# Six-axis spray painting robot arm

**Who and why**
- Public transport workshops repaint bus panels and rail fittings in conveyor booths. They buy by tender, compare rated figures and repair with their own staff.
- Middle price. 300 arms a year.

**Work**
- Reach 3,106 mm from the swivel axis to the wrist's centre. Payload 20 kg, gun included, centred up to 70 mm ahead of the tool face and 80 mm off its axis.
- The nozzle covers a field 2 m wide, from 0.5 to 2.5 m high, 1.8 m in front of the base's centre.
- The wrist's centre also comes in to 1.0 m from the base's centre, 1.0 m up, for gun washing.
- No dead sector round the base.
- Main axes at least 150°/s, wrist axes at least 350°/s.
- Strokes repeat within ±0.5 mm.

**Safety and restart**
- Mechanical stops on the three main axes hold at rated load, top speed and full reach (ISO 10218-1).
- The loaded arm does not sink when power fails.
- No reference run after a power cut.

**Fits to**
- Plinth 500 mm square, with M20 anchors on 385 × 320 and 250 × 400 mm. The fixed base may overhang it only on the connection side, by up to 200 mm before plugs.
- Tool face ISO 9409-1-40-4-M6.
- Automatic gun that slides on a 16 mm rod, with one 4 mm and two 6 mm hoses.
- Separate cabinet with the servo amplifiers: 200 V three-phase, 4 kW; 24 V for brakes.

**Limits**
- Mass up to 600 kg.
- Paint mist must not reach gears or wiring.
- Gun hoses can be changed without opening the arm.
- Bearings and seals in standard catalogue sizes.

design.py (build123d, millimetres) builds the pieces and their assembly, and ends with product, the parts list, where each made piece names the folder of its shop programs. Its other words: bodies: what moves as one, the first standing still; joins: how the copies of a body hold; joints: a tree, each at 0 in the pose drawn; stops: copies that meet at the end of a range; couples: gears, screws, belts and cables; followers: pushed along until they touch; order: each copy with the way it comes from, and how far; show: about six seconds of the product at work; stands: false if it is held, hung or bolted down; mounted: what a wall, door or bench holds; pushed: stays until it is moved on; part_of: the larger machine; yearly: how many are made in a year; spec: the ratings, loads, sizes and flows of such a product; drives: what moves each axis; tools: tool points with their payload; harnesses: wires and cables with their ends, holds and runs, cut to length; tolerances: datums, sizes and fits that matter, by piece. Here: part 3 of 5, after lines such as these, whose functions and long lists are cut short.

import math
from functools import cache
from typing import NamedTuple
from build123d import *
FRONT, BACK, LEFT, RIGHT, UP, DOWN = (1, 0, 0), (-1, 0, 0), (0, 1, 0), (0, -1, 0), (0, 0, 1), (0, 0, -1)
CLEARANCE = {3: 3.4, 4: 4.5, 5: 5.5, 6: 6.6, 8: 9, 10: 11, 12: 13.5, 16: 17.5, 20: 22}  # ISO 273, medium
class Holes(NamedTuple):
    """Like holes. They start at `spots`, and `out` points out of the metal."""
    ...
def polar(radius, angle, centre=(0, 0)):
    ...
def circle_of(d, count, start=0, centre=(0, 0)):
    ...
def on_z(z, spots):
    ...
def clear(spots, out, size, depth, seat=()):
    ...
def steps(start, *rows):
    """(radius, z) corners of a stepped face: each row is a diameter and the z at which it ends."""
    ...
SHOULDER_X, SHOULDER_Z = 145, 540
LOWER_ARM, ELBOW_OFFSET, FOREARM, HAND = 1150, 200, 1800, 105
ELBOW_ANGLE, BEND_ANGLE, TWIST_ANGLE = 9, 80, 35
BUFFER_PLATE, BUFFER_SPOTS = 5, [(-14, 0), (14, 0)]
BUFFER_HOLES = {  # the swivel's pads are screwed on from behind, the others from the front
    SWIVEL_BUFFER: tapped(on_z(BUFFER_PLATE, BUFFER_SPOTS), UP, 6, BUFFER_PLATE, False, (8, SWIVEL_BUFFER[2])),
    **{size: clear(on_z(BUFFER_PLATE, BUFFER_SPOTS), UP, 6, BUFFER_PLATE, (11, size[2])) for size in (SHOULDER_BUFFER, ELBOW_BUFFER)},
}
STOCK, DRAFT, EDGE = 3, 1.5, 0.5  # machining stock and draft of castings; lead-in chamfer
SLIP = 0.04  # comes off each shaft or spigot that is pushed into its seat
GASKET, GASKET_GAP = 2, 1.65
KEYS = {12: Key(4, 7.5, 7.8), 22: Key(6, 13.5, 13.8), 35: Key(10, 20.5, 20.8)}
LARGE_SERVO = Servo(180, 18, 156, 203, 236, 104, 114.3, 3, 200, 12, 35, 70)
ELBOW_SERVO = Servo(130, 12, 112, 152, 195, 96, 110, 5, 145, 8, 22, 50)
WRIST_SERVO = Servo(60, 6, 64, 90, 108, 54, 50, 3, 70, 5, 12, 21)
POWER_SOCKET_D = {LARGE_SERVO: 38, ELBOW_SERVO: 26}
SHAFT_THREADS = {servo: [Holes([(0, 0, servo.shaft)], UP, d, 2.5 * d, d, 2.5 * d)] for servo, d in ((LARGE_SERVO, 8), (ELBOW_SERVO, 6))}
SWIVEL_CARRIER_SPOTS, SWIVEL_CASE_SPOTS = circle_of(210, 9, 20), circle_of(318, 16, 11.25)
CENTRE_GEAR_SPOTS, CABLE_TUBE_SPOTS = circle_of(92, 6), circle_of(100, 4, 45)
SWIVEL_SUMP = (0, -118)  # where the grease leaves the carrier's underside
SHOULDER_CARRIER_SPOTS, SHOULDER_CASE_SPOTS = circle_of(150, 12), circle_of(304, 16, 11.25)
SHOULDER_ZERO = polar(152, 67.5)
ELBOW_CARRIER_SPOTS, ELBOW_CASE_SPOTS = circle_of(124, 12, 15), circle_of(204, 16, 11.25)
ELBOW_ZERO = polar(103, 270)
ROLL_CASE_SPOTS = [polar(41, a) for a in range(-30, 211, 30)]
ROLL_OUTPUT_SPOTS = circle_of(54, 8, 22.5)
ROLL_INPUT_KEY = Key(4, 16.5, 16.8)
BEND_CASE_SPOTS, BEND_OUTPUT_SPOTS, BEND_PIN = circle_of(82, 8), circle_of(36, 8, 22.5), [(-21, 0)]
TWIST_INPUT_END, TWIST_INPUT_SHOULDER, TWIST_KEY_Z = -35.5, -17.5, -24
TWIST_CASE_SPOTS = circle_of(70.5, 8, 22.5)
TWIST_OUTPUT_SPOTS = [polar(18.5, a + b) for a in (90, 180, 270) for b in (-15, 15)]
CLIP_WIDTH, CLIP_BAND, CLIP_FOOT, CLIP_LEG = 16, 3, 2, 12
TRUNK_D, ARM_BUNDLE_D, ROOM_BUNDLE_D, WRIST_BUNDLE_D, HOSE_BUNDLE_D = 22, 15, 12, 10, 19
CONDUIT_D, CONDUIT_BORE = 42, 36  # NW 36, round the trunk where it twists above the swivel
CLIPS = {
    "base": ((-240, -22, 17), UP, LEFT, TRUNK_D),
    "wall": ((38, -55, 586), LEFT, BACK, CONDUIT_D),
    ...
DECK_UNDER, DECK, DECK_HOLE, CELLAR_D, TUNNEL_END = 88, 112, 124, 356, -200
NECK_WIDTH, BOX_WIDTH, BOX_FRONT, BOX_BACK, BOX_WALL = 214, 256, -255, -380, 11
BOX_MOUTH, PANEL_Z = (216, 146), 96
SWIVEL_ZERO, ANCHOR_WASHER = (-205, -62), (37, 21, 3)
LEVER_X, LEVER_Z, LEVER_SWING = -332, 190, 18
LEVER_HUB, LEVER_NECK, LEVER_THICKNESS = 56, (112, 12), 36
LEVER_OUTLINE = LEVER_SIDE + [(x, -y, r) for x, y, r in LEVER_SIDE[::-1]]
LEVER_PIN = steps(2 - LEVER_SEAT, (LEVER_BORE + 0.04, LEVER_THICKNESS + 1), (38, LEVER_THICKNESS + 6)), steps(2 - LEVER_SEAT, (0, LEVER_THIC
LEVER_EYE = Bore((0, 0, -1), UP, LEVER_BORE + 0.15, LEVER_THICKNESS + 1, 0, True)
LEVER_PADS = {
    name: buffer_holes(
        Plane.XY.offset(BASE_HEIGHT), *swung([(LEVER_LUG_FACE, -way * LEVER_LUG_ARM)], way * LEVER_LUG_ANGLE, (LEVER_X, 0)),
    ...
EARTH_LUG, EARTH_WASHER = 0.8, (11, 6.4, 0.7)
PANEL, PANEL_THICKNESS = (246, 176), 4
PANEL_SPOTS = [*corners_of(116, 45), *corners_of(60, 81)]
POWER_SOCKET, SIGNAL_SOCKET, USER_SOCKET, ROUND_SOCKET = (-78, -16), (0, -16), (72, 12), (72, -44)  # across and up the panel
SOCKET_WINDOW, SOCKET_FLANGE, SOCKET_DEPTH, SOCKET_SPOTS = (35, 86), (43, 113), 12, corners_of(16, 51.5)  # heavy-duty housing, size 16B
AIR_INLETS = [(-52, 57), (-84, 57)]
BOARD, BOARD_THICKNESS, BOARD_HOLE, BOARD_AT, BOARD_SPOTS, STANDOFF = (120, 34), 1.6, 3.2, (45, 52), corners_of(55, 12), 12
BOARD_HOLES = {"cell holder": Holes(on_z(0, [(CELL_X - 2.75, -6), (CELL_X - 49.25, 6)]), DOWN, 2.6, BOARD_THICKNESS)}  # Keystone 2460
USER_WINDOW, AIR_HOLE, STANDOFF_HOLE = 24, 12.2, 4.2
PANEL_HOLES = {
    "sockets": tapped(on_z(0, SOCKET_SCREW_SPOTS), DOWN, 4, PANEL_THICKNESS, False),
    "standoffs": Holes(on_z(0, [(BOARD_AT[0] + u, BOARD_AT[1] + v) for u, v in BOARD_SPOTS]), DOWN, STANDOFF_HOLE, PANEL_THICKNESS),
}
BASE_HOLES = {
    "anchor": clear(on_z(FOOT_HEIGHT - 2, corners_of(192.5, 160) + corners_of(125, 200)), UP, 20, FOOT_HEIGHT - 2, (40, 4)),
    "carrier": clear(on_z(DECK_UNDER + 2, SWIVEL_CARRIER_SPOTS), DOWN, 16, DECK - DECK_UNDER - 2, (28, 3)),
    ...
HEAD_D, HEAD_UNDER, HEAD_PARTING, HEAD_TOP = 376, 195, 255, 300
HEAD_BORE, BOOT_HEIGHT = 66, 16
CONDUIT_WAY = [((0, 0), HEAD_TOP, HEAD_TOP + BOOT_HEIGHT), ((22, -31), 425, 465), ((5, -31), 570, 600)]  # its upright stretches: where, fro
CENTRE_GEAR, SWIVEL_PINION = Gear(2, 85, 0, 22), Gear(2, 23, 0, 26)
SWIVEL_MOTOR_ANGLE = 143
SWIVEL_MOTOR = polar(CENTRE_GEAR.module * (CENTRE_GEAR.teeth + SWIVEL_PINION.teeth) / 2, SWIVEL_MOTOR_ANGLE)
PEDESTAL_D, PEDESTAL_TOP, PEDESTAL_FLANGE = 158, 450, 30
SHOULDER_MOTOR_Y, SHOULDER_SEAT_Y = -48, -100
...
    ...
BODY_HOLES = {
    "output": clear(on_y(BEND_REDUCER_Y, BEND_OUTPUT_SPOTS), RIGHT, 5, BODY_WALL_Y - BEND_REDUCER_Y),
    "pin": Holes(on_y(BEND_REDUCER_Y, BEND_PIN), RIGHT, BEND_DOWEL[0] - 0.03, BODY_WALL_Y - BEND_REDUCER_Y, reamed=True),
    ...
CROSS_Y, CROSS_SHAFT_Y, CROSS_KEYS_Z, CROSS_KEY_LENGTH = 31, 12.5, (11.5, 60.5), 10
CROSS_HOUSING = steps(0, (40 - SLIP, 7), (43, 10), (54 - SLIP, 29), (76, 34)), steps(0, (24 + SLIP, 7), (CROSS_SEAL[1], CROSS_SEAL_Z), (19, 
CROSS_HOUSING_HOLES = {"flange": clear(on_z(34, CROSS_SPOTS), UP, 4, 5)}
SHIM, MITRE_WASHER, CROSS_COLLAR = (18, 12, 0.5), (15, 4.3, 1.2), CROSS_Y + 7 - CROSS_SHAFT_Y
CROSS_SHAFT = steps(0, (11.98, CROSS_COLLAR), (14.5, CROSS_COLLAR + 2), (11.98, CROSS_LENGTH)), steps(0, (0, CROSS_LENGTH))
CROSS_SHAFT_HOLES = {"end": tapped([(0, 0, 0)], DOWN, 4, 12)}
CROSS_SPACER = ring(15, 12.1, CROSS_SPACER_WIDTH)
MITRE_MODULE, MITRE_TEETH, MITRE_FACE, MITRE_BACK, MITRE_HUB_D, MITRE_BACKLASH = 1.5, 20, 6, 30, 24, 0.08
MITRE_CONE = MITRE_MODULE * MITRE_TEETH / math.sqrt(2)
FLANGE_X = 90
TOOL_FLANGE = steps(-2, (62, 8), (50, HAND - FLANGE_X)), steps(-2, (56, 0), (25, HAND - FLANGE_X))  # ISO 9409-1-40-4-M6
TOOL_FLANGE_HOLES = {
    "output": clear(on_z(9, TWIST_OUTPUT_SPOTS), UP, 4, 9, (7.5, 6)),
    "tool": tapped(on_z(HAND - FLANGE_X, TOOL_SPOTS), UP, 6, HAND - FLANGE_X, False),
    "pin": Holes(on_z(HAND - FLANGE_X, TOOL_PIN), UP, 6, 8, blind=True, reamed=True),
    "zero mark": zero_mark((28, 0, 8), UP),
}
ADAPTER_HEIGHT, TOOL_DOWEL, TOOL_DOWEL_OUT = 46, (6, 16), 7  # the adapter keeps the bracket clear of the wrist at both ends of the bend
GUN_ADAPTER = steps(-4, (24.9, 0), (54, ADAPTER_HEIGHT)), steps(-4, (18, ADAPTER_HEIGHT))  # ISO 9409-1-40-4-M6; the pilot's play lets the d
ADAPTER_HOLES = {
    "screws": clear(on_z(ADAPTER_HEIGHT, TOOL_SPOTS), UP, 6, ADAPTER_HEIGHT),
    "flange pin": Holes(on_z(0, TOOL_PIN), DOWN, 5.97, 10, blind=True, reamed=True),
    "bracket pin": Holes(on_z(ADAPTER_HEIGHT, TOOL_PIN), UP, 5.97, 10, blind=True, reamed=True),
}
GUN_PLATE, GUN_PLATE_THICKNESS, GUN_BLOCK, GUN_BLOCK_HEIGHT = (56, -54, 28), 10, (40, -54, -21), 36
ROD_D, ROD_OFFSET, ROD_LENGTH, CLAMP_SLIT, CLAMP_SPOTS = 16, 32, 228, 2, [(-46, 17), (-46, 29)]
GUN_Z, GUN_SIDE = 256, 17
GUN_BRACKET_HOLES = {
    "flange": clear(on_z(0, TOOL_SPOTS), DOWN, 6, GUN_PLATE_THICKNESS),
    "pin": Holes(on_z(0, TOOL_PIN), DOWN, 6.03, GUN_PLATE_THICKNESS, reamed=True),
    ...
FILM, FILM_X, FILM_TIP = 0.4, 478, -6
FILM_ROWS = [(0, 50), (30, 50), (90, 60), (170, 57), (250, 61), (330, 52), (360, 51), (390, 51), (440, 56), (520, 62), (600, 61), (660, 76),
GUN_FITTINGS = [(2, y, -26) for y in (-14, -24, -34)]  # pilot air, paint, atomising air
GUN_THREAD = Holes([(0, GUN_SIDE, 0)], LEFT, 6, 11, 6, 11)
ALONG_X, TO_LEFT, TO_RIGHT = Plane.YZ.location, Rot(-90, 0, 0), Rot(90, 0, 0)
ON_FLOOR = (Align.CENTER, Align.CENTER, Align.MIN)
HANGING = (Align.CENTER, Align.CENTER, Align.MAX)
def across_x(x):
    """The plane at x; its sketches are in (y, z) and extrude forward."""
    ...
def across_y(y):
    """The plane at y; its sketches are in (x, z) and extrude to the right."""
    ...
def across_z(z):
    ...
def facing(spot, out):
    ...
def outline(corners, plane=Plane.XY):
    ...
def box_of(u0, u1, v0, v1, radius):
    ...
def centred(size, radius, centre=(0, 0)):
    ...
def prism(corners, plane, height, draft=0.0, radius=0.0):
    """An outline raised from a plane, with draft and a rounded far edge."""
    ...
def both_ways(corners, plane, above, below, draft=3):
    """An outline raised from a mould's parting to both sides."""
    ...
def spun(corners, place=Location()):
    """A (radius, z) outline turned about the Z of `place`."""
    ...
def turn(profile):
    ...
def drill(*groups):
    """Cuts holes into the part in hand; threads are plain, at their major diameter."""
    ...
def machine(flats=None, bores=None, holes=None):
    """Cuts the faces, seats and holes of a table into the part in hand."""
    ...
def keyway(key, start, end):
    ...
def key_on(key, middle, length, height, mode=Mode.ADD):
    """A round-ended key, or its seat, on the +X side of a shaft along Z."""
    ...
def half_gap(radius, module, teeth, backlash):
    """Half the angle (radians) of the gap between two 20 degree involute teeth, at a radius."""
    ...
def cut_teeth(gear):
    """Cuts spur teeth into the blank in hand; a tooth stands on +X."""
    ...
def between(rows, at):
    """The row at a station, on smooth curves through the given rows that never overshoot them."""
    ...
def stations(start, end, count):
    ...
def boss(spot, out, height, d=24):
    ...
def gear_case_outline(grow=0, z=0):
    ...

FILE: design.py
def rear_cover_outside():
    return prism(REAR_COVER, across_z(STOCK), -STOCK - REAR_FLANGE, 3) + prism(REAR_DOME, Plane.XY, -REAR_DOME_HEIGHT, REAR_DOME_DRAFT, 8)


def rear_cover_room(past=0):
    """The dome's hollow; `past` lengthens it beyond the rim."""
    with BuildPart() as part:
        with BuildSketch(across_z(STOCK + past)):
            add(outline(REAR_DOME))
            offset(amount=(STOCK + past) * math.tan(math.radians(REAR_DOME_DRAFT)) - REAR_WALL - 0.5)
        extrude(amount=REAR_WALL - REAR_DOME_HEIGHT - STOCK - past, taper=REAR_DOME_DRAFT)
        fillet(part.faces().sort_by(Axis.Z)[0].edges(), 4)
    return part.part


def make_rear_cover():
    with BuildPart() as part:
        add(rear_cover_outside())
        add(rear_cover_room(), mode=Mode.SUBTRACT)
        machine(REAR_FLATS, None, REAR_HOLES)
    return part.part


def oval(x, half, keel, crown, fullness):
    points = []
    for k in range(24):
        c, s = polar(1, 15 * k - 90)
        reach = (abs(c) ** fullness + abs(s) ** fullness) ** (-1 / fullness)
        points.append((x, half * c * reach, (crown if s > 0 else keel) * s * reach))
    return Face(Wire([Edge.make_spline(points, periodic=True, parameters=list(range(25)))]))


def forearm_outside():
    with BuildPart() as part:
        loft([oval(*row) for row in ROOT_ROWS])
        r, nose, end = TUBE_D / 2, NOSE_D / 2, NOSE_END + STOCK + 1
        add(spun([(0, ROOT_LENGTH - 30), (r, ROOT_LENGTH - 30), (r, NOSE_FLARE_X, 400), (NOSE_FLARE_D / 2, NOSE_X + 18, 30), (nose, NOSE_X + 48, 40), (nose, end + 1), (0, end + 1)], ALONG_X))
        add(prism(centred(ROOT_PAD, 9, ROOT_PAD_AT), across_y(ROOT_PAD_Y - 20), -20 - BOSS_STOCK, 5, BOSS_ROUND))
        for way in (1, -1):
            add(prism(KEEL_FACET, Plane.XZ, way * KEEL_SIDE, DRAFT, 6))
        for spot, out, d in ((KEY_PORT, RIGHT, KEY_BOSS_D), (LEAK_PORT, LEFT, LEAK_BOSS_D)):
            add(spun([(0, -26), (d / 2 + 2, -26), (d / 2, BOSS_STOCK, BOSS_ROUND), (0, BOSS_STOCK)], facing(spot, out)))
        for spot in FOREARM_HOLES["clips"].spots:
            boss(spot, UP, 14, 20)
        add(both_ways(box_of(-STOCK - 1, end, -200, 100, 0), Plane.XZ, 80, 80, 1.2), mode=Mode.INTERSECT)
    return part.part


def forearm_room(past=0):
    """The hollow of cone, tube and nose; `past` lengthens it through both ends"""
    with BuildPart() as part:
        loft([oval(x, half - 10, keel - 12, crown - 10, fullness) for x, half, keel, crown, fullness in ROOT_ROWS[2:-1]])
        add(prism(box_of(-32, 32, -106, -54, 16), across_x(18), 52))
        add(prism(centred(ROOT_PAD_BED[0], 16, ROOT_PAD_AT), across_y(ROOT_PAD_Y), ROOT_PAD_BED[1], radius=6), mode=Mode.SUBTRACT)
        start, end = -2 * STOCK - past, NOSE_END + 2 * STOCK + past
        bore = [*steps(start, (ROOT_BORE, 100), (TUBE_BORES[0], ROOT_LENGTH)), (TUBE_BORES[1] / 2, NOSE_FLARE_X - 150), (TUBE_BORES[1] / 2, NOSE_ROOM_X - 30), *steps(NOSE_ROOM_X, (NOSE_BORE, end))]
        add(spun([(0, start - 2), *bore, (0, end + 2)], ALONG_X))
    return part.part


def make_forearm():
    with BuildPart() as part:
        add(forearm_outside())
        add(forearm_room(), mode=Mode.SUBTRACT)
        machine(FOREARM_FLATS, FOREARM_BORES, FOREARM_HOLES)
    return part.part


def wrist_side(back, grow=0, radius=0):
    r = WRIST_HEIGHT / 2 + grow
    return [(back - grow, -r, radius)[: 3 if radius else 2], (r, -r, r), (r, r, r), (back - grow, r, radius)[: 3 if radius else 2]]


def wrist_outside():
    with BuildPart() as part:
        side, gap, back = WRIST_SIDE + STOCK + 1, FORK_GAP / 2, WRIST_BACK + 16
        half = [(back, 34, 8), (COVER_BACK - 4, side, 14), (60, side), (60, gap), (THROAT, gap, 12)]
        plan = half + [(x, -y, *rest) for x, y, *rest in half[::-1]]
        add(both_ways(plan, Plane.XY, WRIST_HEIGHT, WRIST_HEIGHT, 1.2))
        add(prism(wrist_side(WRIST_BACK), across_y(80), 160), mode=Mode.INTERSECT)
        r = WRIST_NECK_D / 2
        add(spun([(0, WRIST_BACK - STOCK - 1), (r, WRIST_BACK - STOCK + 0.5), (r, WRIST_BACK + 14, 10), (r - 10, WRIST_BACK + 50), (0, WRIST_BACK + 50)], ALONG_X))
    return part.part


def wrist_room():
    """The motor bay, open to both sides, and the cable bore"""
    with BuildPart() as part:
        side, floor = WRIST_SIDE + STOCK + 1, WRIST_BACK + NECK_WALL
        add(prism(box_of(*BAY, -BAY_MOUTH / 2, BAY_MOUTH / 2, 8), across_y(side), 2 * side))
        add(prism(centred((2 * WRIST_SIDE - 32, BAY_HEIGHT), 8), across_x(BAY[1]), BAY[0] - BAY[1] - 16, radius=6))
        add(spun([(0, WRIST_BACK - STOCK - 1), (24, WRIST_BACK - STOCK - 1), (24, floor), (NECK_ROOM_D / 2, floor, 3), (NECK_ROOM_D / 2, BAY[0]), (0, BAY[0])], ALONG_X))
    return part.part


def make_wrist_housing():
    with BuildPart() as part:
        add(wrist_outside())
        add(wrist_room(), mode=Mode.SUBTRACT)
        machine(WRIST_FLATS, WRIST_BORES, WRIST_HOLES)
    return part.part


def cover_outside():
    return prism(wrist_side(COVER_BACK, 0, 26), across_z(-STOCK), COVER_DEPTH + STOCK, DRAFT, COVER_RADIUS)


def cover_room():
    with BuildPart() as part:
        add(prism(wrist_side(COVER_BACK, -COVER_WALL, 22), across_z(-STOCK), COVER_DEPTH + STOCK - COVER_WALL, DRAFT, COVER_RADIUS - COVER_WALL))
        for x, y in COVER_SPOTS:
            lug = centred((15, 24), 7, (x, y + math.copysign(4.5, y)))
            add(prism(lug, across_z(COVER_DEPTH), -COVER_DEPTH - STOCK, DRAFT), mode=Mode.SUBTRACT)
    return part.part


def make_wrist_cover():
    with BuildPart() as part:
        add(cover_outside())
        add(cover_room(), mode=Mode.SUBTRACT)
        machine(COVER_FLATS, None, COVER_HOLES)
    return part.part


def body_outside():
    with BuildPart() as part:
        side = BODY_SIDE + STOCK
        with Locations(TO_LEFT):
            Cylinder(BODY_D / 2, 2 * side + 2)
        with Locations(ALONG_X):
            Cylinder(BODY_NOSE_D / 2, BODY_NOSE + STOCK + 1, align=ON_FLOOR)
        add(both_ways(box_of(-BODY_D, BODY_NOSE + STOCK, -side, side, 0), Plane.XY, BODY_D, BODY_D, 1.2), mode=Mode.INTERSECT)
    return part.part


def body_room():
    """The room of the mitre gears"""
    with BuildPart() as part:
        r = BODY_ROOM_D / 2
        add(spun([(0, BODY_WALL_Y + 2), (r, BODY_WALL_Y + 2, 4), (r, 27, 4), (22, 27), (22, BODY_SIDE + STOCK), (0, BODY_SIDE + STOCK)], TO_LEFT))
        add(spun([(0, 0), (25, 0), (25, BODY_NOSE + STOCK), (0, BODY_NOSE + STOCK)], ALONG_X))
    return part.part


def make_wrist_body():
    with BuildPart() as part:
        add(body_outside())
        add(body_room(), mode=Mode.SUBTRACT)
        machine(None, BODY_BORES, BODY_HOLES)
    return part.part


# ---------------------------------------------------------------- turned, milled and sawn pieces


def turned(profile, holes=None):
    with BuildPart() as part:
        turn(profile)
        machine(holes=holes)
    return part.part


def sawn(d, wall, length):
    with BuildPart() as part:
        with BuildSketch():
            Circle(d / 2)
            if wall:
                Circle(d / 2 - wall, mode=Mode.SUBTRACT)
        extrude(amount=length)
    return part.part


def spur_gear(blank, gear, holes, key=None, way=None):
    with BuildPart() as part:
        turn(blank)
        cut_teeth(gear)
        if key:
            keyway(key, *(way or (0, gear.end)))
        machine(holes=holes)
    return part.part


def make_centre_gear():
    return spur_gear(CENTRE_GEAR_BLANK, CENTRE_GEAR, CENTRE_GEAR_HOLES)


def make_swivel_pinion():
    return spur_gear(PINION_BLANK, SWIVEL_PINION, PINION_HOLES, KEYS[35], PINION_KEYWAY)


def make_roll_pinion():
    return spur_gear(ROLL_PINION_BLANK, ROLL_PINION, ROLL_PINION_HOLES, KEYS[12])


def make_roll_gear():
    return spur_gear(ROLL_GEAR_BLANK, ROLL_GEAR, ROLL_GEAR_HOLES, ROLL_INPUT_KEY)


def make_cable_tube():
    return turned(CABLE_TUBE, CABLE_TUBE_HOLES)


def make_stop_lever():
    with BuildPart() as part:
        extrude(outline(LEVER_OUTLINE), LEVER_THICKNESS)
        machine(bores={"eye": LEVER_EYE})
    return part.part

def make_lever_pin():
    return turned(LEVER_PIN)


def make_bearing_retainer():
    return turned(RETAINER, RETAINER_HOLES)


def make_roll_gear_case():
    with BuildPart() as part:
        extrude(outline(gear_case_outline()), GEAR_CASE_HEIGHT)
        machine(None, GEAR_CASE_BORES, GEAR_CASE_HOLES)
    return part.part


def make_torque_flange():
    return turned(TORQUE_FLANGE, TORQUE_FLANGE_HOLES)


def make_torque_tube():
    return sawn(TORQUE_D, TORQUE_WALL, TORQUE_LENGTH)


def keyed(profile, z, holes=None):
    """A turned piece with the seat for a key of the roll's coupling."""
    with BuildPart() as part:
        turn(profile)
        key_on(KEYS[TORQUE_D], z, *COUPLING_KEY, Mode.SUBTRACT)
        machine(holes=holes)
    return part.part


def make_torque_stub():
    return keyed(TORQUE_STUB, STUB_KEY_Z)


def make_guard_tube():
    return turned(GUARD_TUBE)


def make_roll_spindle():
    return keyed(SPINDLE, SPINDLE_KEY_Z, SPINDLE_HOLES)


def make_inner_spacer():
    return turned(INNER_SPACER)


def make_outer_spacer():
    return turned(OUTER_SPACER)


def make_clamp_ring():
    return turned(CLAMP_RING, CLAMP_RING_HOLES)


def make_cross_shaft_housing():
    return turned(CROSS_HOUSING, CROSS_HOUSING_HOLES)


def make_cross_shaft():
    with BuildPart() as part:
        turn(CROSS_SHAFT)
        for z in CROSS_KEYS_Z:
            key_on(KEYS[12], z, CROSS_KEY_LENGTH, KEYS[12].width, Mode.SUBTRACT)
        machine(holes=CROSS_SHAFT_HOLES)
    return part.part


def make_cross_shaft_spacer():
    return turned(CROSS_SPACER)


def make_tool_flange():
    return turned(TOOL_FLANGE, TOOL_FLANGE_HOLES)


def make_gun_adapter():
    return turned(GUN_ADAPTER, ADAPTER_HOLES)


def gun_bracket_outlines():
    (plate, back, front), (block, _, face) = GUN_PLATE, GUN_BLOCK
    foot = [(block / 2, back, 4), (block / 2, -42, 10), (plate / 2, -26, 10), (plate / 2, front, 20)]
    return foot + [(-x, y, r) for x, y, r in foot[::-1]], box_of(-block / 2, block / 2, back, face, 4)


def make_gun_bracket():
    plate, block = gun_bracket_outlines()
    with BuildPart() as part:
        extrude(outline(plate), GUN_PLATE_THICKNESS)
        extrude(outline(block), GUN_BLOCK_HEIGHT)
        with Locations((0, GUN_BLOCK[1] - 1, 0)):
            Box(CLAMP_SLIT, 1 - ROD_OFFSET - GUN_BLOCK[1], GUN_BLOCK_HEIGHT, align=(Align.CENTER, Align.MIN, Align.MIN), mode=Mode.SUBTRACT)
        machine(holes=GUN_BRACKET_HOLES)
    return part.part


def make_gun_rod():
    return sawn(ROD_D, 0, ROD_LENGTH)


# ---------------------------------------------------------------- sheet pieces and the board


def pierced(corners, spots, d, window=None):
    with BuildSketch() as sketch:
        add(outline(corners))
        if window:
            add(outline(window), mode=Mode.SUBTRACT)
        with Locations(*spots):
            Circle(d / 2, mode=Mode.SUBTRACT)
    return sketch.sketch


def flat_piece(sketch, thickness, holes=None):
    with BuildPart() as part:
        extrude(sketch, thickness)
        machine(holes=holes)
    return part.part


def panel_blank():
    with BuildSketch() as sketch:
        add(pierced(centred(PANEL, 8), PANEL_SPOTS, CLEARANCE[5]))
        with Locations(POWER_SOCKET, SIGNAL_SOCKET):
            RectangleRounded(*SOCKET_WINDOW, 3, mode=Mode.SUBTRACT)
        with Locations(USER_SOCKET, ROUND_SOCKET):
            Circle(USER_WINDOW / 2, mode=Mode.SUBTRACT)
        with Locations(*AIR_INLETS):
            Circle(AIR_HOLE / 2, mode=Mode.SUBTRACT)
    return sketch.sketch


def make_connector_panel():
    return flat_piece(panel_blank(), PANEL_THICKNESS, PANEL_HOLES)


def make_panel_gasket():
    return flat_piece(pierced(centred(PANEL, 8), PANEL_SPOTS, CLEARANCE[5], centred(BOX_MOUTH, 8)), GASKET)


def make_rear_gasket():
    return flat_piece(pierced(REAR_COVER, REAR_SPOTS, CLEARANCE[4], ELBOW_MOUTH), GASKET)


def make_chin_cover():
    return flat_piece(pierced(CHIN_COVER, CHIN_SPOTS, CLEARANCE[4]), CHIN_COVER_SHEET)


def make_chin_gasket():
    return flat_piece(pierced(CHIN_COVER, CHIN_SPOTS, CLEARANCE[4], CHIN_MOUTH), GASKET)


def wrist_gasket_outlines():
    """The outer edge, and the window with a lug round each screw."""
    rim, lug, half = WRIST_HEIGHT / 2 - GASKET_RIM, COVER_LUG_Z - GASKET_LUG, GASKET_LUG
    top = [(rim, rim, rim - 0.5)]
    for x in COVER_LUGS_X:
        top += [(x + half, rim, 2), (x + half, lug, 6), (x - half, lug, 6), (x - half, rim, 2)]
    top[-2:] = [(COVER_BACK + 8, lug, 14)]
    return [(x, z, r - 0.5) for x, z, r in wrist_side(COVER_BACK, -0.2, 26)], top + [(x, -z, r) for x, z, r in top[::-1]]


def make_wrist_gasket():
    edge, window = wrist_gasket_outlines()
    return flat_piece(pierced(edge, COVER_SPOTS, CLEARANCE[4], window), GASKET)


def motor_plate_blank():
    with BuildSketch() as sketch:
        RectangleRounded(*PLATE, 6)
        Circle(WRIST_SERVO.pilot / 2 + 0.2, mode=Mode.SUBTRACT)
        with Locations(*PLATE_SPOTS):
            SlotCenterToCenter(PLATE_SLOT, CLEARANCE[4], mode=Mode.SUBTRACT)
    return sketch.sketch


def make_motor_plate():
    return flat_piece(motor_plate_blank(), PLATE_THICKNESS, PLATE_HOLES)


def angle_section(along, up, t, radius):
    """A sheet bent square at the origin."""
    return [(0, 0, radius + t), (along, 0), (along, t), (t, t, radius), (t, up), (0, up)]


def make_cable_guard():
    """The web lies in XY; the back (at x = 0) and the foot (at y = 0) are bent up."""
    t, relief = GUARD_SHEET, 3 * GUARD_SHEET
    top = GUARD_HEIGHT - GUARD_CORNER
    with BuildPart() as part:
        web = [(relief, relief), (GUARD_LENGTH, relief), (GUARD_LENGTH, GUARD_HEIGHT), (GUARD_CORNER, GUARD_HEIGHT), (relief, top)]
        extrude(outline(web), t)
        extrude(outline(angle_section(relief, GUARD_BACK, t, GUARD_BEND), across_y(top)), top - relief)
        extrude(outline(angle_section(relief, GUARD_FOOT, t, GUARD_BEND), across_x(relief)), GUARD_LENGTH - relief)
        drill(clear([(x - GUARD_X, 0, GUARD_Y - y) for x, y in GUARD_SPOTS], RIGHT, 6, t), *GUARD_HOLES.values())
    return part.part


def bracket_tongue():
    r = BRACKET_WIDTH / 2
    return pierced([(3 * BRACKET_SHEET, -r), (BRACKET_REACH, -r, r), (BRACKET_REACH, r, r), (3 * BRACKET_SHEET, r)], [(BRACKET_REACH - r, 0)], BRACKET_EYE)


def make_hose_bracket():
    t = BRACKET_SHEET
    with BuildPart() as part:
        extrude(bracket_tongue(), t)
        extrude(outline(angle_section(3 * t, BRACKET_FOOT, t, t), across_y(BRACKET_WIDTH / 2)), BRACKET_WIDTH)
        drill(clear([(0, 0, z) for z in BRACKET_SPOTS], BACK, 6, t))
    return part.part


def make_backup_board():
    return flat_piece(pierced(centred(BOARD, 0), BOARD_SPOTS, BOARD_HOLE), BOARD_THICKNESS, BOARD_HOLES)


# ---------------------------------------------------------------- bought parts

CAP_HEADS = {3: (5.5, 2.5), 4: (7, 3), 5: (8.5, 4), 6: (10, 5), 8: (13, 6), 10: (16, 8), 12: (18, 10), 16: (24, 14), 20: (30, 17)}  # ISO 4762: head, key


def hexagon(across, z, height, mode=Mode.ADD):
    add(prism(circle_of(across / math.cos(math.radians(30)), 6), across_z(z), height), mode=mode)


@cache
def make_cap_screw(size, length):
    head, key = CAP_HEADS[size]
    tip, edge = min(0.12 * size, 0.6), size / 10
    with BuildPart() as part:
        shank = [(0, -length), (size / 2 - tip, -length), (size / 2, tip - length), (size / 2, 0)]
        add(spun(shank + [(head / 2, 0), (head / 2, size - edge), (head / 2 - edge, size), (0, size)]))
        hexagon(key, size, -0.55 * size, Mode.SUBTRACT)
    return part.part


@cache
def make_set_screw(size, length):
    with BuildPart() as part:
        add(spun([(0, -length), (0.38 * size, -length), (size / 2, 0.12 * size - length), (size / 2, 0), (0, 0)]))
        hexagon(size / 2, 0, -size / 2, Mode.SUBTRACT)
    return part.part


def make_dowel(d, length):
    return spun([(0, 0), (0.4 * d, 0), (d / 2, d / 10), (d / 2, length - d / 10), (0.4 * d, length), (0, length)])


def make_ring(outer, inner, width):
    return sawn(outer, (outer - inner) / 2, width)


def make_bearing(bore, outside, width, floating=False):
    """Inner and outer ring."""
    parting = bore + 0.32 * (outside - bore)
    if not floating:
        return make_ring(parting, bore, width), make_ring(outside, parting + 0.06, width)
    track = [(parting, 0.3 * width), (bore + 0.6 * (outside - bore), 0.7 * width), (parting, width)]
    groove = [(d + 0.06, end + play) for (d, end), play in zip(track, (-0.03, 0.03, 0))]
    return spun(steps(0, *track) + steps(0, (bore, width))[::-1]), spun(steps(0, (outside, width)) + steps(0, *groove)[::-1])


def make_lip_seal(shaft, outside, width):
    r, rim, wall = shaft / 2, outside / 2, min((outside - shaft) / 8, 2)
    return spun([(r + wall / 2, 0), (rim + 0.1, 0), (rim + 0.1, width), (rim - wall, width), (rim - wall, wall), (r + 1.5 * wall, wall), (r + 1.25 * wall, width - 1), (r - 0.2, width - 2)])


def make_o_ring(bore, cord):
    with BuildPart() as part:
        Torus((bore + cord) / 2, cord / 2)
    return part.part


def make_key(key, length, height):
    with BuildPart() as part:
        key_on(key, 0, length - 0.1, height)
    return part.part


def make_lock_nut():
    """KM12, M60 x 2."""
    with BuildPart() as part:
        add(spun([(30, 0), (40, 0), (40, 8), (35, 11), (30, 11)]))
        with PolarLocations(40, 4):
            Box(6, 7, 30, mode=Mode.SUBTRACT)
    return part.part


def servo_sockets(servo):
    """The mouths of the power and the encoder socket, and the way they look."""
    half, power, signal = servo.frame / 2, -(servo.body + servo.brake) / 2, -(servo.brake + servo.length) / 2
    if servo is WRIST_SERVO:
        return (half + 5, 4, power), (half + 5, 4, signal + 1), RIGHT
    way = 1 if servo is ELBOW_SERVO else -1
    return (half + 5 + POWER_SOCKET_D[servo] / 2, 30 * way, power), (servo.encoder_d / 2 + 12, 20 * way, signal), (0, way, 0)


def octagon(across, radius):
    return [(*p, radius) for p in circle_of(across / math.cos(math.radians(22.5)), 8, 22.5)]


def socket_box(servo, mouth, d):
    x, y, z = mouth
    if servo is WRIST_SERVO:
        add(prism(box_of(x - 11, x + 6, y, y + 12, 1), across_z(z - 7), 14))
        return
    half = abs(y) - 8
    add(prism(box_of(x - d - 2, x + d / 2 + 4, -half, half, 4), across_z(z - d / 2 - 4), d + 8))
    add(spun([(0, -9), (d / 2, -9), (d / 2, 0), (0, 0)], facing(mouth, (0, y, 0))))


@cache
def make_servo(servo):
    """Stator, rotor, brake and encoder of an AC servo; its flange lies on z = 0, the shaft points up."""
    across, shaft, gap = servo.frame * 0.98, servo.shaft_d, 0.28 * servo.frame
    power, signal, _ = servo_sockets(servo)
    with BuildPart() as stator:
        extrude(outline(centred((servo.frame, servo.frame), servo.frame / 12)), -servo.flange)
        extrude(outline(octagon(across - 2, servo.frame / 10)), -servo.body)
        if servo is not WRIST_SERVO:
            with BuildSketch(across_z(-servo.flange - 8)):
                with PolarLocations(across / 2 - 1, 8):
                    with GridLocations(0, servo.frame / 9, 1, 3):
                        Rectangle(6, servo.frame / 30)
            extrude(amount=servo.flange + 16 - servo.body, mode=Mode.SUBTRACT)
        Cylinder((servo.pilot - SLIP) / 2, servo.pilot_height, align=ON_FLOOR)
        add(spun([(0, -servo.body), *steps(-servo.body, (2 * gap + 1, -servo.flange), (shaft + 0.06, servo.pilot_height)), (0, servo.pilot_height)]), mode=Mode.SUBTRACT)
        drill(clear(on_z(0, circle_of(servo.circle, 4, 45)), UP, servo.screw, servo.flange))
    disc, code = power[2], signal[2]
    with BuildPart() as rotor:
        rows = (gap, code + 1), (shaft, disc - 2), (2 * gap, disc + 2), (shaft, 3 - servo.body), (2 * gap, -servo.flange - 3), (shaft - 0.02, servo.shaft)
        turn((steps(code - 1, *rows), steps(code - 1, (0, servo.shaft))))
        key_on(KEYS[shaft], servo.shaft * 0.6, servo.shaft * 0.45, KEYS[shaft].width)
        drill(*SHAFT_THREADS.get(servo, ()))
    with BuildPart() as brake:
        add(prism(octagon(across, servo.frame / 10), across_z(-servo.body), servo.body - servo.brake, radius=servo.frame / 30))
        socket_box(servo, power, POWER_SOCKET_D.get(servo))
        add(spun([(0, -servo.brake), *steps(-servo.brake, (shaft + 0.06, disc - 2.2), (2 * gap + 4, disc + 2.2), (shaft + 0.06, -servo.body)), (0, -servo.body)]), mode=Mode.SUBTRACT)
    with BuildPart() as encoder:
        r = servo.encoder_d / 2
        add(spun([(0, -servo.length), (r - 1, -servo.length, r / 8), (r, -servo.brake), (r - 3, -servo.brake), (r - 4, 3 - servo.length), (0, 3 - servo.length)]))
        socket_box(servo, signal, 14)
    return stator.part, rotor.part, brake.part, encoder.part


def threads_in(z, spots, out, size, length):
    return Holes(on_z(z, spots), out, size, length, size, length)


REDUCER_HOLES = {
    "swivel carrier": [threads_in(0, SWIVEL_CARRIER_SPOTS, DOWN, 16, 27), threads_in(0, CABLE_TUBE_SPOTS, DOWN, 6, 13), Holes(on_z(0, [SWIVEL_SUMP]), DOWN, 10, 102)],
    "swivel case": [clear(on_z(48, SWIVEL_CASE_SPOTS), DOWN, 12, 35)],
    "swivel input": [threads_in(112, CENTRE_GEAR_SPOTS, UP, 6, 9)],
    "shoulder carrier": [threads_in(0, SHOULDER_CARRIER_SPOTS, DOWN, 16, 30)],
    "shoulder case": [threads_in(65, SHOULDER_CASE_SPOTS, UP, 12, 30), clear(on_z(65, [SHOULDER_ZERO]), UP, 8, 30)],
    "elbow carrier": [threads_in(80, ELBOW_CARRIER_SPOTS, UP, 12, 24)],
    "elbow case": [clear(on_z(59, ELBOW_CASE_SPOTS), UP, 10, 24), clear(on_z(59, [ELBOW_ZERO]), UP, 8, 24)],
    "roll case": [clear(on_z(0, ROLL_CASE_SPOTS), DOWN, 4, 25)],
    "roll output": [threads_in(43, ROLL_OUTPUT_SPOTS, UP, 5, 10)],
    "bend case": [clear(on_z(32, BEND_CASE_SPOTS), UP, 4, 6)],
    "bend output": [threads_in(0, BEND_OUTPUT_SPOTS, DOWN, 5, 9), Holes(on_z(0, BEND_PIN), DOWN, BEND_DOWEL[0] + 0.03, 6)],
    "twist case": [clear(on_z(30, TWIST_CASE_SPOTS), UP, 4, 18)],
    "twist input": [threads_in(TWIST_INPUT_END, [(0, 0)], DOWN, 4, 12)],
    "twist output": [threads_in(42, TWIST_OUTPUT_SPOTS, UP, 4, 9)],
}


def make_reducer_part(profile, name=None, key=None, way=None):
    with BuildPart() as part:
        turn(profile)
        drill(*REDUCER_HOLES.get(name, ()))
        if key:
            key_on(*key)
        if way:
            keyway(*way)
    return part.part


def make_coupling():
    """Two slit hubs, and between them a pack of spring discs that is drawn as one ring."""
    r, band = COUPLING_D / 2, 2 * COUPLING_SCREW[2]
    with BuildPart() as part:
        hubs = (COUPLING_HUB, COUPLING_HUB + COUPLING_GAP, COUPLING_LENGTH)
        turn([steps(0, *zip((d, d + step, d), hubs)) for d, step in ((COUPLING_D, -5), (TORQUE_D + 0.02, 1))])
        for start, cut in ((0, band), (COUPLING_LENGTH - band, COUPLING_LENGTH - band - COUPLING_SLIT)):
            add(prism(box_of(-COUPLING_SLIT / 2, COUPLING_SLIT / 2, 0, r, 0), across_z(start), band), mode=Mode.SUBTRACT)
            add(prism(box_of(-r - 1, r + 1, 0, r + 1, 0), across_z(cut), COUPLING_SLIT), mode=Mode.SUBTRACT)
        keyway(KEYS[TORQUE_D], 0, COUPLING_LENGTH)
        machine(holes=COUPLING_HOLES)
    return part.part


def make_pulley():
    with BuildPart() as part:
        turn(PULLEY_BLANK)
        with BuildSketch(across_z(PULLEY_BLANK[0][1][1])):
            with PolarLocations(PULLEY_D / 2, PULLEY_TEETH):
                SlotOverall(2 * PULLEY_GROOVE_DEPTH, PULLEY_GROOVE)
        extrude(amount=PULLEY_WIDTH, mode=Mode.SUBTRACT)
        keyway(KEYS[12], 0, PULLEY_WIDTH)
        machine(holes=PULLEY_HOLES)
    return part.part


def on_mitre(share, across, height):
    """A point of the mitre gear, whose apex is the origin: its share of the cone distance, and its place in the tooth's large end."""
    s = math.sqrt(0.5)
    return Vector((MITRE_CONE + height) * s, across, (height - MITRE_CONE) * s) * share


def mitre_blank():
    small, tip, foot = 1 - MITRE_FACE / MITRE_CONE, 0.9 * MITRE_MODULE, -1.5 * MITRE_MODULE
    rim = [(p.X, p.Z) for p in (on_mitre(1, 0, foot), on_mitre(1, 0, tip), on_mitre(small, 0, tip), on_mitre(small, 0, foot))]
    return steps(-MITRE_BACK, (MITRE_HUB_D, rim[0][1])) + rim, steps(-MITRE_BACK, (12, rim[-1][1]))


def mitre_flank():
    """Root, foot, middle and tip of a flank at the large end (Tredgold's involute), as (across, height)."""
    root, foot, tip = MITRE_CONE - 1.15 * MITRE_MODULE, MITRE_CONE * math.cos(math.radians(20)), MITRE_CONE + 1.15 * MITRE_MODULE
    teeth = MITRE_TEETH * math.sqrt(2)
    return [polar(r, math.degrees(half_gap(r, MITRE_MODULE, teeth, MITRE_BACKLASH)), (-MITRE_CONE, 0))[::-1] for r in (root, foot, (foot + tip) / 2, tip)]


def make_mitre_gear():
    """Its spiral teeth are drawn straight"""
    ends = []
    for share in (0.7, 1.05):
        left, right = ([on_mitre(share, way * across, height) for across, height in mitre_flank()] for way in (1, -1))
        lines = [Edge.make_line(*pair) for pair in (left[:2], right[:2], (left[0], right[0]), (left[3], right[3]))]
        ends.append(Face(Wire(lines + [Edge.make_three_point_arc(*side[1:]) for side in (left, right)])))
    with BuildPart() as gap:
        loft(ends, ruled=True)
    with BuildPart() as part:
        turn(mitre_blank())
        with PolarLocations(0, MITRE_TEETH):
            add(gap.part, mode=Mode.SUBTRACT)
        keyway(KEYS[12], -MITRE_BACK, 0)
    return part.part


def make_belt(centres):
    with BuildPart() as part:
        with BuildSketch():
            with Locations((-centres / 2, 0)):
                SlotCenterToCenter(centres, PULLEY_D + 2 * BELT_BACK)
                SlotCenterToCenter(centres, PULLEY_D + 0.04, mode=Mode.SUBTRACT)
        extrude(amount=BELT_WIDTH)
    return part.part


def make_buffer(length, width, height):
    with BuildPart() as part:
        add(prism(centred((length, width), 4), Plane.XY, height, radius=2))
        drill(BUFFER_HOLES[length, width, height])
    return part.part


def make_boot():
    """Its skirt is pushed into the head's bore, its cuff takes the conduit, and its rounded mouth leads the wires in."""
    r, cuff, bore = HEAD_BORE / 2 + 0.5, CONDUIT_D / 2 - 1.1, CONDUIT_BORE / 2
    outside = [(r - 2, -12), (r, -9), (r, 0), (r + 4, 0), (r + 4, 3), (cuff + 5, 5), (cuff + 4, BOOT_HEIGHT)]
    return spun(outside + [(cuff, BOOT_HEIGHT), (cuff, 0), (bore, 0), (bore, -12, 10)])


def make_conduit():
    """Its corrugations are left off"""
    stretches = [[(*spot, z) for z in ends] for spot, *ends in CONDUIT_WAY]
    with BuildPart() as part:
        with BuildLine():
            for ends in stretches:
                Line(*ends)
            for below, above in zip(stretches, stretches[1:]):
                Spline(below[1], above[0], tangents=(UP, UP))
        with BuildSketch(across_z(HEAD_TOP)):
            Circle(CONDUIT_D / 2)
            Circle(CONDUIT_BORE / 2, mode=Mode.SUBTRACT)
        sweep()
    return part.part


def make_blanking_plug(hole, cap, oversize):
    r = (hole + oversize) / 2
    return spun([(0, 0), (r - 4, 0), (r - 4, -8), (r - 2, -8), (r, -5), (r, 0.3), (cap / 2, 0.3), (cap / 2, 2.5, 1.5), (0, 2.5)])


def make_port_plug(size=10):
    with BuildPart() as part:
        Cylinder(size / 2, 10, align=HANGING)
        Cylinder(size / 2 + 4, 5, align=ON_FLOOR)
        hexagon(size / 2, 5, -5, Mode.SUBTRACT)
    return part.part


def clip_centre(d):
    return d / 2 + CLIP_LEG, 0, d / 2 + CLIP_BAND


@cache
def make_clip(d):
    """A rubber-lined P-clip, DIN 3016."""
    with BuildPart() as part:
        extrude(outline(box_of(-8, clip_centre(d)[0], -CLIP_WIDTH / 2, CLIP_WIDTH / 2, 0)), CLIP_FOOT)
        Hole(CLEARANCE[6] / 2)
        with Locations(Pos(clip_centre(d)) * TO_LEFT):
            Cylinder(d / 2 + CLIP_BAND - 0.2, CLIP_WIDTH)
            Cylinder(d / 2, CLIP_WIDTH, mode=Mode.SUBTRACT)
    return part.part


def make_grommet():
    rim = BRACKET_EYE + 8
    return turned((steps(-4, (rim, 0), (BRACKET_EYE + 0.2, BRACKET_SHEET), (rim, BRACKET_SHEET + 4)), steps(-4, (HOSE_BUNDLE_D, BRACKET_SHEET + 4))))


def make_gland():
    with BuildPart() as part:
        add(spun([(0, -9), (10, -9), (10, 0), (12, 0), (12, 26, 5), (0, 26)]))
        hexagon(25, 0, 7)
        Hole(GLAND_BORE / 2)
    return part.part


def make_panel_socket():
    """A rectangular bulkhead socket with its locking pegs; the hood of the cabinet's cable goes on at +Z."""
    w, h = SOCKET_WINDOW
    with BuildPart() as part:
        extrude(outline(centred(SOCKET_FLANGE, 4)), 4)
        extrude(outline(centred((w + 7, h + 6), 5)), 28)
        extrude(outline(centred((w - 1, h - 1), 3)), -SOCKET_DEPTH)
        extrude(outline(centred((w - 2, h - 6), 3), across_z(28)), -14, mode=Mode.SUBTRACT)
        with Locations(*(Pos(0, v, 18) * Rot(0, 90, 0) for v in (-22, 22))):
            Cylinder(3, w + 16)
        drill(clear(on_z(4, SOCKET_SPOTS), UP, 4, 4))
    return part.part


def make_user_socket():
    with BuildPart() as part:
        extrude(outline(centred((54, 38), 6)), 4)
        add(spun([(0, -10), (USER_WINDOW / 2 - 0.3, -10), (USER_WINDOW / 2 - 0.3, 4), (14, 4), (14, 10), (17, 10), (17, 24, 3), (0, 24)]))
        drill(clear(on_z(4, [(-22, 0), (22, 0)]), UP, 4, 4))
    return part.part


def make_air_inlet():
    with BuildPart() as part:
        Cylinder(6, 14, align=HANGING)
        hexagon(19, 0, 8)
        Cylinder(8, 16, align=ON_FLOOR)
    return part.part


def make_inlet_nut():
    with BuildPart() as part:
        hexagon(18, 0, 6)
        Hole(6)
    return part.part


def make_spray_gun():
    """It slides on a rod along Z and sprays toward +X."""
    y = GUN_FITTINGS[1][1]
    with BuildPart() as part:
        extrude(outline(box_of(-20, 26, y - 17, GUN_SIDE, 4), across_z(-16)), 32)
        barrel = [(0, -62), (8, -62, 2), (8, -48), (5, -48), (5, -44), (17, -44, 3), (17, -20), (13, -20), (13, 28), (18, 28, 1), (18, 42, 2), (12, 42), (11, 47), (2, 48), (0.6, 50), (0.6, 30), (0, 30)]
        add(spun(barrel, Pos(0, y, 0) * ALONG_X))
        for way in (1, -1):
            add(prism([(41, 7 * way), (41, 14 * way), (57, 13 * way), (57, 10 * way)], across_y(y + 4), 8))
        for x, across, z in GUN_FITTINGS:
            with Locations((x + 18, across, -14)):
                Cylinder(4, -14 - z, align=HANGING)
            with Locations(Pos(x, across, z) * ALONG_X):
                Cylinder(4.5, 24, align=ON_FLOOR)
        Cylinder(ROD_D / 2 + 0.05, 32, mode=Mode.SUBTRACT)
        drill(GUN_THREAD)
    return part.part


def make_forearm_wrap():
    """Film wound loosely round the forearm and taped at its ends and middle; its creases are left off"""
    inner = [(between(FILM_ROWS, z)[1] + 0.02, z) for z in stations(FILM_ROWS[1][0], FILM_ROWS[-2][0], 26)]
    with BuildPart() as part:
        with BuildSketch(Plane.XZ):
            with BuildLine():
                for shift in (0, FILM):
                    Spline(*((r + shift, z) for r, z in inner), tangents=((0.05, 1), (-0.05, 1)))
                for (r, z), end in ((inner[0], FILM_ROWS[0][0]), (inner[-1], FILM_ROWS[-1][0])):
                    Polyline((r, z), (r, end), (r + FILM, end), (r + FILM, z))
            make_face()
        revolve(axis=Axis.Z)
        # cut open round the hose's clip
        add(prism(centred((60, 40), 12, (-12, ELBOW_FRONT + CLIPS["middle"][0][0] - FILM_X)), Plane.XZ, -TUBE_D), mode=Mode.SUBTRACT)
    return part.part

def make_wrist_wrap():
    width, height = 2 * (WRIST_SIDE + GASKET_GAP + COVER_DEPTH) + 0.04, WRIST_HEIGHT + 0.04
    with BuildPart() as part:
        for skin, mode in ((2 * FILM, Mode.ADD), (0, Mode.SUBTRACT)):
            full, neck = centred((width + skin, height + skin), 9 + skin / 2), centred((NOSE_D + 8 + skin, NOSE_D + 8 + skin), 62)
            loft([outline(corners, across_x(x)) for corners, x in ((neck, WRIST_BACK - 78), (full, COVER_BACK + 12), (full, FILM_TIP))], ruled=True, mode=mode)
        # cut open round the hose's clip and over the fork
        extrude(outline(centred((50, 60), 16, (CLIPS["wrist"][0][0] - 4, -14))), height, mode=Mode.SUBTRACT)
        extrude(outline(box_of(THROAT - 4, 0, -FORK_GAP / 2 - 3, FORK_GAP / 2 + 3, 0)), height, both=True, mode=Mode.SUBTRACT)
    return part.part


# ---------------------------------------------------------------- places

BASE = Rot(0, 0, 180)  # the turning head stands in the same frame
ARM = BASE * Pos(SHOULDER_X, 0, SHOULDER_Z)
ELBOW = ARM * Pos(0, 0, LOWER_ARM) * Rot(0, ELBOW_ANGLE, 0)
LINE = ELBOW * Pos(0, 0, ELBOW_OFFSET)
WRIST = LINE * Pos(FOREARM, 0, 0)
BEND = WRIST * Rot(0, BEND_ANGLE, 0)
TWIST = BEND * Rot(TWIST_ANGLE, 0, 0)
FLIP = Rot(180, 0, 0)


def along(frame, x):
    return frame * Pos(x, 0, 0) * ALONG_X


def up(z):
    return Pos(0, 0, z)


def seats(frame, holes, lift=0, flip=False):
    """A place on each hole, `lift` above it, with Z out of the metal."""
    return [frame * facing(spot, holes.out) * up(lift) * (FLIP if flip else Location()) for spot in holes.spots]


def buffer_place(frame, holes):
    a, b = map(Vector, holes.spots)
    return frame * Plane((a + b) / 2, b - a, holes.out).location


def clip_place(name):
    spot, out, side, _ = CLIPS[name]
    frames = {"rim": BASE, "root": ARM, "wrist": WRIST, "tube": FOREARM_AT, "middle": FOREARM_AT, **dict.fromkeys(("barrel", "room", "side", "crest"), ELBOW)}
    return frames.get(name, ARM if out == BACK else BASE) * Plane(spot, side, out).location


SWIVEL_REDUCER = BASE * up(DECK)
SHOULDER_REDUCER = ARM * Pos(0, SHOULDER_SEAT_Y, 0) * TO_RIGHT
ELBOW_REDUCER = ELBOW * Pos(0, ELBOW_REDUCER_Y, 0) * TO_RIGHT
ELBOW_CARRIER_AT = ARM * Pos(0, ELBOW_REDUCER_Y, LOWER_ARM) * TO_RIGHT
ROLL_REDUCER, TWIST_REDUCER = along(LINE, ROLL_REDUCER_X), along(BEND, TWIST_REDUCER_X)
BEND_REDUCER, BEND_OUTPUT_AT = (frame * Pos(0, BEND_REDUCER_Y, 0) * TO_RIGHT for frame in (WRIST, BEND))
MOTORS = {
    "Swivel": (LARGE_SERVO, BASE * Plane((*SWIVEL_MOTOR, PEDESTAL_TOP), BACK, DOWN).location),
    "Shoulder": (LARGE_SERVO, ARM * Plane((0, SHOULDER_MOTOR_Y, 0), DOWN, RIGHT).location),
    "Elbow": (ELBOW_SERVO, ELBOW * Plane((0, ELBOW_MOTOR_Y, 0), BACK, RIGHT).location),
    "Roll": (WRIST_SERVO, LINE * Plane((GEAR_CASE_X, 0, -ROLL_CENTRES), RIGHT, FRONT).location),
    "Bend": (WRIST_SERVO, WRIST * Plane((BEND_MOTOR_X, -WRIST_SIDE, 0), BACK, RIGHT).location),
    "Twist": (WRIST_SERVO, WRIST * Plane((TWIST_MOTOR_X, WRIST_SIDE, 0), BACK, LEFT).location),
}
CENTRE_GEAR_AT = SWIVEL_REDUCER * up(112) * Rot(0, 0, SWIVEL_MOTOR_ANGLE + 180 / CENTRE_GEAR.teeth)
PINION_AT = BASE * Pos(*SWIVEL_MOTOR, PINION_Z) * Rot(0, 0, SWIVEL_MOTOR_ANGLE + 180)
ROLL_GEAR_AT = along(LINE, ROLL_MESH_X + ROLL_GEAR.end) * Rot(0, 0, 90) * FLIP
ROLL_PINION_ANGLE = 90
ROLL_PINION_AT = along(LINE * up(-ROLL_CENTRES), ROLL_MESH_X - ROLL_PINION.start) * Rot(0, 0, ROLL_PINION_ANGLE)
ROTOR_ANGLES = {"Swivel": -SWIVEL_MOTOR_ANGLE, "Roll": ROLL_PINION_ANGLE - 180}
GEAR_CASE_AT, FOREARM_AT = along(LINE, GEAR_CASE_X), LINE * Pos(ELBOW_FRONT, 0, 0)
COUPLING_AT, STUB_AT = along(LINE, COUPLING_X), along(LINE, STUB_X)
RETAINER_AT, SPINDLE_AT = along(FOREARM_AT, NOSE_END + RETAINER_GAP), along(LINE, SPINDLE_X)
COUPLING_KEYS = [STUB_AT * up(STUB_KEY_Z), SPINDLE_AT * up(SPINDLE_KEY_Z)]
CLAMP_RING_AT = BEND * TO_LEFT * up(BODY_WALL_Y)
CROSS = WRIST * TO_LEFT
CROSS_SHAFT_AT = BEND * TO_LEFT
TWIST_INPUT_AT = along(BEND, 0) * Rot(0, 0, 180 + 180 / MITRE_TEETH)
MITRES = [CROSS_SHAFT_AT * FLIP, TWIST_INPUT_AT * FLIP]
MITRE_FRONTS = [place * up(mitre_blank()[1][-1][1]) for place in MITRES]
SHIMS = [place * FLIP * up(MITRE_BACK) for place in MITRES] + [CROSS_SHAFT_AT * up(PULLEY_Y - SHIM[2])]
MOTOR_PULLEY = up(PULLEY_Y + PULLEY_WIDTH - WRIST_SIDE) * FLIP
PULLEYS = [MOTORS["Bend"][1] * MOTOR_PULLEY, WRIST * TO_RIGHT * up(PULLEY_Y), MOTORS["Twist"][1] * MOTOR_PULLEY, CROSS_SHAFT_AT * up(PULLEY_Y)]
COVERS = [WRIST * side * up(WRIST_SIDE + GASKET_GAP) for side in (TO_LEFT, TO_RIGHT)]
PLATES = [MOTORS["Bend"][1], MOTORS["Twist"][1]]
TOOL_FLANGE_AT, TOOL = along(TWIST, FLANGE_X), along(TWIST, HAND)
GUN_BRACKET_AT, GUN = TOOL * up(ADAPTER_HEIGHT), TOOL * Pos(0, -ROD_OFFSET, GUN_Z)
CHIN_COVER_AT = ELBOW * Pos(0, CHIN_NEAR + GASKET_GAP + CHIN_COVER_SHEET, 0) * TO_RIGHT
PANEL_AT = along(BASE * up(PANEL_Z), BOX_BACK - GASKET_GAP - PANEL_THICKNESS)
REAR_COVER_AT = along(ELBOW, ELBOW_BACK - GASKET_GAP)
HOSE_BRACKET_AT = ARM * Plane((BRACKET_X, ARM_PARTING, BRACKET_Z), BACK, DOWN).location
HOSE_EYE = HOSE_BRACKET_AT * Pos(BRACKET_REACH - BRACKET_WIDTH / 2, 0)
LEVER_AT = BASE * Pos(LEVER_X, 0, LEVER_Z)
PLUGS = [ARM * Pos(0, between(ARM_ROWS, z)[face], z) * side for face, side in ((2, TO_LEFT), (3, TO_RIGHT)) for z in CORE_HOLES]
SWIVEL_PADS = [buffer_place(BASE, pad) for pad in LEVER_PADS.values()]
ELBOW_PADS = [buffer_place(ARM, ARM_HOLES[name]) for name in ("front pad", "back pad")]
LARGE_PADS = [buffer_place(BASE, HEAD_HOLES[name]) for name in SHOULDER_PADS]
ACCESS_PLUGS = seats(ELBOW, ELBOW_HOLES["driver access"])
GREASE_CAPS = [seats(ELBOW, ELBOW_HOLES[name])[0] for name in ("roll inlet", "roll outlet")]
GREASE_PLUGS = [seats(frame, holes[name], -1)[0] for frame, holes in ((GEAR_CASE_AT, GEAR_CASE_HOLES), (BEND, BODY_HOLES)) for name in ("inlet", "outlet")]
ROLL_O_RINGS = [GEAR_CASE_AT * facing(seat.at, seat.out) * up(seat.depth / 2) for seat in (GEAR_CASE_BORES[f"{unit} O-ring seat"] for unit in ("motor", "reducer"))]

PORTS = [  # body and place of each plug
    *(("head", *seats(BASE, HEAD_HOLES[name])) for name in ("swivel inlet", "swivel level", "shoulder inlet", "zero port")),
    *(("lower arm", place) for name in ("grease", "block") for place in seats(ARM, ARM_HOLES[name])),
    ("elbow", *seats(ELBOW, ELBOW_HOLES["elbow inlet"])),
    ("elbow", *seats(FOREARM_AT, FOREARM_HOLES["leak port"])),
    ("base", *seats(BASE, BASE_HOLES["grease outlet"])),
]
MOTOR_O_RINGS = {LARGE_SERVO: (106, 4, 3), ELBOW_SERVO: (105, 2.5, 2)}  # bore, cord, and the gap between the motor's pilot and the floor of its seat


def motor_screws(*names):
    return [place * Pos(*spot, -servo.flange) * FLIP for servo, place in map(MOTORS.get, names) for spot in circle_of(servo.circle, 4, 45)]


# Every screw and set screw goes in with medium thread lock, but for the earth screw: it is zinc plated, locked by a toothed washer, and sealed over with lacquer.
SCREWS = {  # ISO 4762, class 12.9: size, length, body, places
    "Swivel carrier screw": (16, 45, "base", seats(BASE, BASE_HOLES["carrier"])),
    "Cable tube screw": (6, 16, "base", seats(SWIVEL_REDUCER * up(-6), CABLE_TUBE_HOLES["flange"])),
    "Anchor screw": (20, BASE_HOLES["anchor"].depth + ANCHOR_WASHER[2], "base", seats(BASE, BASE_HOLES["anchor"], ANCHOR_WASHER[2])),  # drawn down to the plinth only
    "Panel screw": (5, 12, "base", seats(BASE, BASE_HOLES["panel"], GASKET_GAP + PANEL_THICKNESS)),
    "Earth screw": (6, 12, "base", seats(BASE, BASE_HOLES["earth"], EARTH_LUG + EARTH_WASHER[2])),
    "Swivel pad screw": (6, 30, "base", [place for name in LEVER_PADS for place in seats(BASE, BASE_HOLES[name])]),
    "Shoulder pad screw": (6, 16, "head", [place * Pos(*spot, BUFFER_PLATE) for place in LARGE_PADS for spot in BUFFER_SPOTS]),
    "Elbow pad screw": (6, 16, "lower arm", [place * Pos(*spot, BUFFER_PLATE) for place in ELBOW_PADS for spot in BUFFER_SPOTS]),
    "Socket screw": (4, 8, "base", seats(PANEL_AT, PANEL_HOLES["sockets"], 4)),
    "Board screw": (3, 6, "base", seats(PANEL_AT, PANEL_HOLES["standoffs"], -STANDOFF - BOARD_THICKNESS, True)),
    "Centre gear screw": (6, 16, "centre gear", seats(CENTRE_GEAR_AT, CENTRE_GEAR_HOLES["hub"])),
    "Swivel case screw": (12, 55, "head", seats(SWIVEL_REDUCER, REDUCER_HOLES["swivel case"][0])),
    "Swivel motor screw": (12, 35, "head", motor_screws("Swivel")),
    "Shoulder motor screw": (12, 35, "head", motor_screws("Shoulder")),
